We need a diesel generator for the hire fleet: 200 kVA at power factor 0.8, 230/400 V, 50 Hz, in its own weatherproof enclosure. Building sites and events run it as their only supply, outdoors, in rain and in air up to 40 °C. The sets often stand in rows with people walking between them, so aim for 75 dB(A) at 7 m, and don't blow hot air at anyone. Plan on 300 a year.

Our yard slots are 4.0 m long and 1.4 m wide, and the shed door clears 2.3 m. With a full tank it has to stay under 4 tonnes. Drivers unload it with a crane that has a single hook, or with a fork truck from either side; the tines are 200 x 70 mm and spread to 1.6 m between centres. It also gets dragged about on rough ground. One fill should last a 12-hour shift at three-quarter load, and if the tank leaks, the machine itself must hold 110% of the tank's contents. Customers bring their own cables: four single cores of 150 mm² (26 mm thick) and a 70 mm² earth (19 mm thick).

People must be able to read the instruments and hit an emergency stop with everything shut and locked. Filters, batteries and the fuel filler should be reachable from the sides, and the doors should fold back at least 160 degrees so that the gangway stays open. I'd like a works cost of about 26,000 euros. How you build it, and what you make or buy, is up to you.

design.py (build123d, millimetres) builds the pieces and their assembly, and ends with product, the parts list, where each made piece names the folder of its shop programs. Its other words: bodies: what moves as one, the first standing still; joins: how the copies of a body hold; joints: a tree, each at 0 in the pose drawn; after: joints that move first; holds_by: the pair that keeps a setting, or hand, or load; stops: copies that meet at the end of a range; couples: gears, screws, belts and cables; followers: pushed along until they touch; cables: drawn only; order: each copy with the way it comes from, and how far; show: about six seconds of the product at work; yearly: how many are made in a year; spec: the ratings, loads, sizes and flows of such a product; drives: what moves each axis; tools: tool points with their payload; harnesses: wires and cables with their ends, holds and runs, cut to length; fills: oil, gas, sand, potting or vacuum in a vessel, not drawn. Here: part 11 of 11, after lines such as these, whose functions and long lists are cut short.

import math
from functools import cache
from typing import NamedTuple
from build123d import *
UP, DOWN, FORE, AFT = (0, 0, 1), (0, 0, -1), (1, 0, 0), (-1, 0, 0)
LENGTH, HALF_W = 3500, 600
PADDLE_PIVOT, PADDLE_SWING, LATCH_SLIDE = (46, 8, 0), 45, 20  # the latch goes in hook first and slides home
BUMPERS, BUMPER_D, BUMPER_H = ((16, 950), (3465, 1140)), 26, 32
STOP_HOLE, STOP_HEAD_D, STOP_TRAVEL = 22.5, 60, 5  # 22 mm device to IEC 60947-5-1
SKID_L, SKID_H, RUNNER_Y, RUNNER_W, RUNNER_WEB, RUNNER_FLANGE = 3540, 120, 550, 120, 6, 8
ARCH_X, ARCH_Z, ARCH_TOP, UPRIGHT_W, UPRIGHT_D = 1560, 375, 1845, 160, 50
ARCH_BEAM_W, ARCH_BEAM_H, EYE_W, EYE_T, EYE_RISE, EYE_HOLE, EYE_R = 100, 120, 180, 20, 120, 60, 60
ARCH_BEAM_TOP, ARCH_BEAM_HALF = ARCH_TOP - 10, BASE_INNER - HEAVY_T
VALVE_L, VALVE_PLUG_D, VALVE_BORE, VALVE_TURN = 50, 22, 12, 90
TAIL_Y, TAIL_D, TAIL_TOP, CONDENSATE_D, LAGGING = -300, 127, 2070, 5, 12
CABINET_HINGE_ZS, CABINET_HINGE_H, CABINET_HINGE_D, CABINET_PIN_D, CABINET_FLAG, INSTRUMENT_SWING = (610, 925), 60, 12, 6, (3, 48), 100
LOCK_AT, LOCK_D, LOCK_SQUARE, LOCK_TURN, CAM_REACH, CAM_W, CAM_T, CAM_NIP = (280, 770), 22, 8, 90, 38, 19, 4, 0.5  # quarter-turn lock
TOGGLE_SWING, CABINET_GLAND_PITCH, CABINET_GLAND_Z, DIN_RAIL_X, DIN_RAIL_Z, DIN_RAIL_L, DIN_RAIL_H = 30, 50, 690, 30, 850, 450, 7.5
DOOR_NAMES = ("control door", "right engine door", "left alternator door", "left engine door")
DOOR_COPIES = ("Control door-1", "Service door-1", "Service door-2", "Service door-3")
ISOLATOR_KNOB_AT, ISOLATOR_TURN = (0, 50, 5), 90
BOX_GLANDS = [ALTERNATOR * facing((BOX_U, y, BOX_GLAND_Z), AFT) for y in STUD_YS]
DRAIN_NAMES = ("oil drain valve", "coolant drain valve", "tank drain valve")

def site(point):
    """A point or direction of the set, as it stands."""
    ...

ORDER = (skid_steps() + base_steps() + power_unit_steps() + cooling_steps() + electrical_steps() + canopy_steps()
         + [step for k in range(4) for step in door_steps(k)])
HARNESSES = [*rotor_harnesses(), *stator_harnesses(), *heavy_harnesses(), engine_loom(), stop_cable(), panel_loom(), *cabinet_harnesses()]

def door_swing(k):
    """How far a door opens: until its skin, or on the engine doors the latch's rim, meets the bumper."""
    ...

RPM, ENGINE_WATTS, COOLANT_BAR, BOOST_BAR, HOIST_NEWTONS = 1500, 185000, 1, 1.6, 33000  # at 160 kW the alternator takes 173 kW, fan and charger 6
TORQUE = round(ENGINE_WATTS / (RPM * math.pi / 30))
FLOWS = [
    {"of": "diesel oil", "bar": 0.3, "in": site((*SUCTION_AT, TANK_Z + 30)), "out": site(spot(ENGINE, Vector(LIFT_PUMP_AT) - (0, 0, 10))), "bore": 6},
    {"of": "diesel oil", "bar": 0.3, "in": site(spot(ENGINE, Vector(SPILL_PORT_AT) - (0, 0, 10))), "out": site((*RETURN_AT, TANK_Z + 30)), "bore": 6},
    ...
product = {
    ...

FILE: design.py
    "stops": [
        *[{"joint": name, "at": 0, "between": [DOOR_COPIES[k], f"Door seal-{k + 1}"]} for k, name in enumerate(DOOR_NAMES)],
        *[{"joint": name, "at": door_swing(k), "between": [f"Latch body-{k + 1}" if k % 2 else DOOR_COPIES[k], f"Door bumper-{k + 1}"]}
          for k, name in enumerate(DOOR_NAMES)],
        {"joint": "instrument door", "at": 0, "between": ["Instrument door-1", "Instrument door seal-1"]},
        {"joint": "instrument door", "at": INSTRUMENT_SWING, "between": ["Cabinet hinge strap-1", "Cabinet hinge leaf-1"]},
        {"joint": "emergency stop", "at": STOP_TRAVEL, "between": ["Emergency stop button-1", "Emergency stop body-1"]},
        *[{"joint": "breaker toggle", "at": at, "between": ["Breaker toggle-1", "Main breaker-1"]} for at in (0, TOGGLE_SWING)],
        *[{"joint": name, "at": at, "between": [f"Drain valve lever-{k + 1}", f"Drain valve-{k + 1}"]} for k, name in enumerate(DRAIN_NAMES) for at in (0, VALVE_TURN)],
    ],

    "couples": [{"follows": "fan", "drive": "crankshaft", "between": ["Fan pulley-1", "Crankshaft-1"], "belt": "Fan belt-1"},
                {"follows": "charger", "drive": "crankshaft", "between": ["Charger pulley-1", "Crankshaft-1"], "belt": "Fan belt-1"}],
    "followers": [*[{"joint": f"{name} bolt", "between": [f"Latch bolt-{k + 1}", f"Latch paddle-{k + 1}"], "toward": -1} for k, name in enumerate(DOOR_NAMES)],
                  {"joint": "cover switch", "between": ["Cover switch plunger-1", "Breaker cover-1"], "toward": -1}],
    "drives": [{"joint": "crankshaft", "by": ["Engine block-1", "Crankshaft-1"], "rated": TORQUE, "peak": round(1.1 * TORQUE), "speed": 6 * RPM, "brake": False}],
    # Supplies
    #   Power: stator winding, 230/400 V, 50 Hz, 289 A, to the main breaker, whose lower bars take the load's cables; the neutral is linked to earth
    #   Battery: 2 x 12 V in series, 450 A while cranking, through the isolator to the starter; the charging alternator gives 28 V, 35 A through a 50 A fuse
    #   Control: 24 V from the starter's stud, fused there at 20 A, through C6 to controller and fuel relay and through C16 to the crank relay
    #   Excitation: auxiliary winding, 60 V, through the regulator board, fused at 8 A: 26 V, 4.3 A to the exciter's field give the poles 46 A at 72 V;
    #     fully on, 57 V and 9.2 A give them 89 A. The exciter's magnet alone brings the auxiliary winding to 7 V, from which the voltage builds up
    # Loads and inputs, through the terminal strip to the control board
    #   Starter solenoid: control relay 1, 2.5 mm2. Fuel solenoid: control relay 2, 1.5 mm2. Shunt trip of the main breaker: output, 0.75 mm2
    #   Emergency stop: one contact in the feed of both relays' coils, which the controller also reads; one in the fuel solenoid's feed; 4 x 1.5 mm2
    #   Cover switch: feeds the shunt trip from the control supply while the breaker's cover is off; 2 x 0.75 mm2
    #   Oil pressure, coolant temperature, speed pick-up, fuel level: inputs; 2 x 0.75 mm2 each, the pick-up screened
    #   Current transformers, 5 A: 2.5 mm2. Phase voltages through the sensing breaker: 1.5 mm2
    #   Earth: stator frame, base and neutral to the earth bar, 70 mm2; cabinet, breaker cover and instrument door, 6 mm2; canopy through its serrated screws
    "cables": [],
    "harnesses": HARNESSES,
    "fills": [{"in": "Tank tub-1", "of": "diesel oil", "litres": 500}, {"in": "Radiator core-1", "of": "water", "litres": 22}],  # half glycol
    "order": ORDER,
    "show": [
        {"move": {f"{name} latch": PADDLE_SWING for name in DOOR_NAMES}, "seconds": 0.3},
        {"move": {name: 120 for name in DOOR_NAMES}, "seconds": 1.3},
        {"move": {"isolator": ISOLATOR_TURN} | {f"{name} latch": 0 for name in DOOR_NAMES}, "seconds": 0.3},
        {"move": {"crankshaft": 720}, "seconds": 1, "steady": True},
        {"move": {"crankshaft": 1080, "breaker toggle": TOGGLE_SWING}, "seconds": 0.5, "steady": True},
        {"move": {"crankshaft": 2160}, "seconds": 1.5, "steady": True},
        {"move": {"emergency stop": STOP_TRAVEL, "breaker toggle": 0, "instrument door lock": LOCK_TURN}, "seconds": 0.4},
        {"move": {"instrument door": INSTRUMENT_SWING}, "seconds": 1},
    ],
    "spec": {"size": [2 * (HALF_W + BUMPER_H), SKID_L, TAIL_TOP], "grams": 2950000, "volts": 400, "amps": 289, "hz": 50, "ka": 3, "bil_kv": 6, "watts": 160000,
             "watts_lost": 13000, "cooling": "IC01", "ip": "IP23", "rpm": RPM, "use": "outdoor",
             "hot": {"Exhaust manifold-1": 550}, "flows": FLOWS, "swap": {"pull": site(UP), "grip": "Lifting eye-1", "live": False, "tools": True},
             "loads": [{"joint": "crankshaft", "newton_metres": TORQUE},
                       {"on": "Lifting eye-1", "newtons": HOIST_NEWTONS, "way": site(UP), "at": site((ARCH_X, 0, ARCH_BEAM_TOP + EYE_RISE + EYE_HOLE / 2))},
                       {"in": "Radiator top tank-1", "bar": COOLANT_BAR}, {"in": "Cooler inlet tank-1", "bar": BOOST_BAR}],
             "mates": [["Engine block-1", "SAE housing 3"], ["Adaptor-1", "SAE adaptor 3"], ["Crankshaft-1", "SAE flywheel 11.5"], ["Coupling disc-3", "SAE disc 11.5"],
                       ["DIN rail-1", "DIN rail"], ["Miniature breaker-1", "DIN foot"], ["Busbar-1", "bar end 30"], ["Stop well-1", "22 mm hole"],
                       ["Box gland wall-1", "gland hole M32", site(BOX_GLANDS[0].position), site(FORE)],
                       ["Terminal stud M12-1", "stud M12"], ["Battery-1", "battery post +"]]},
}
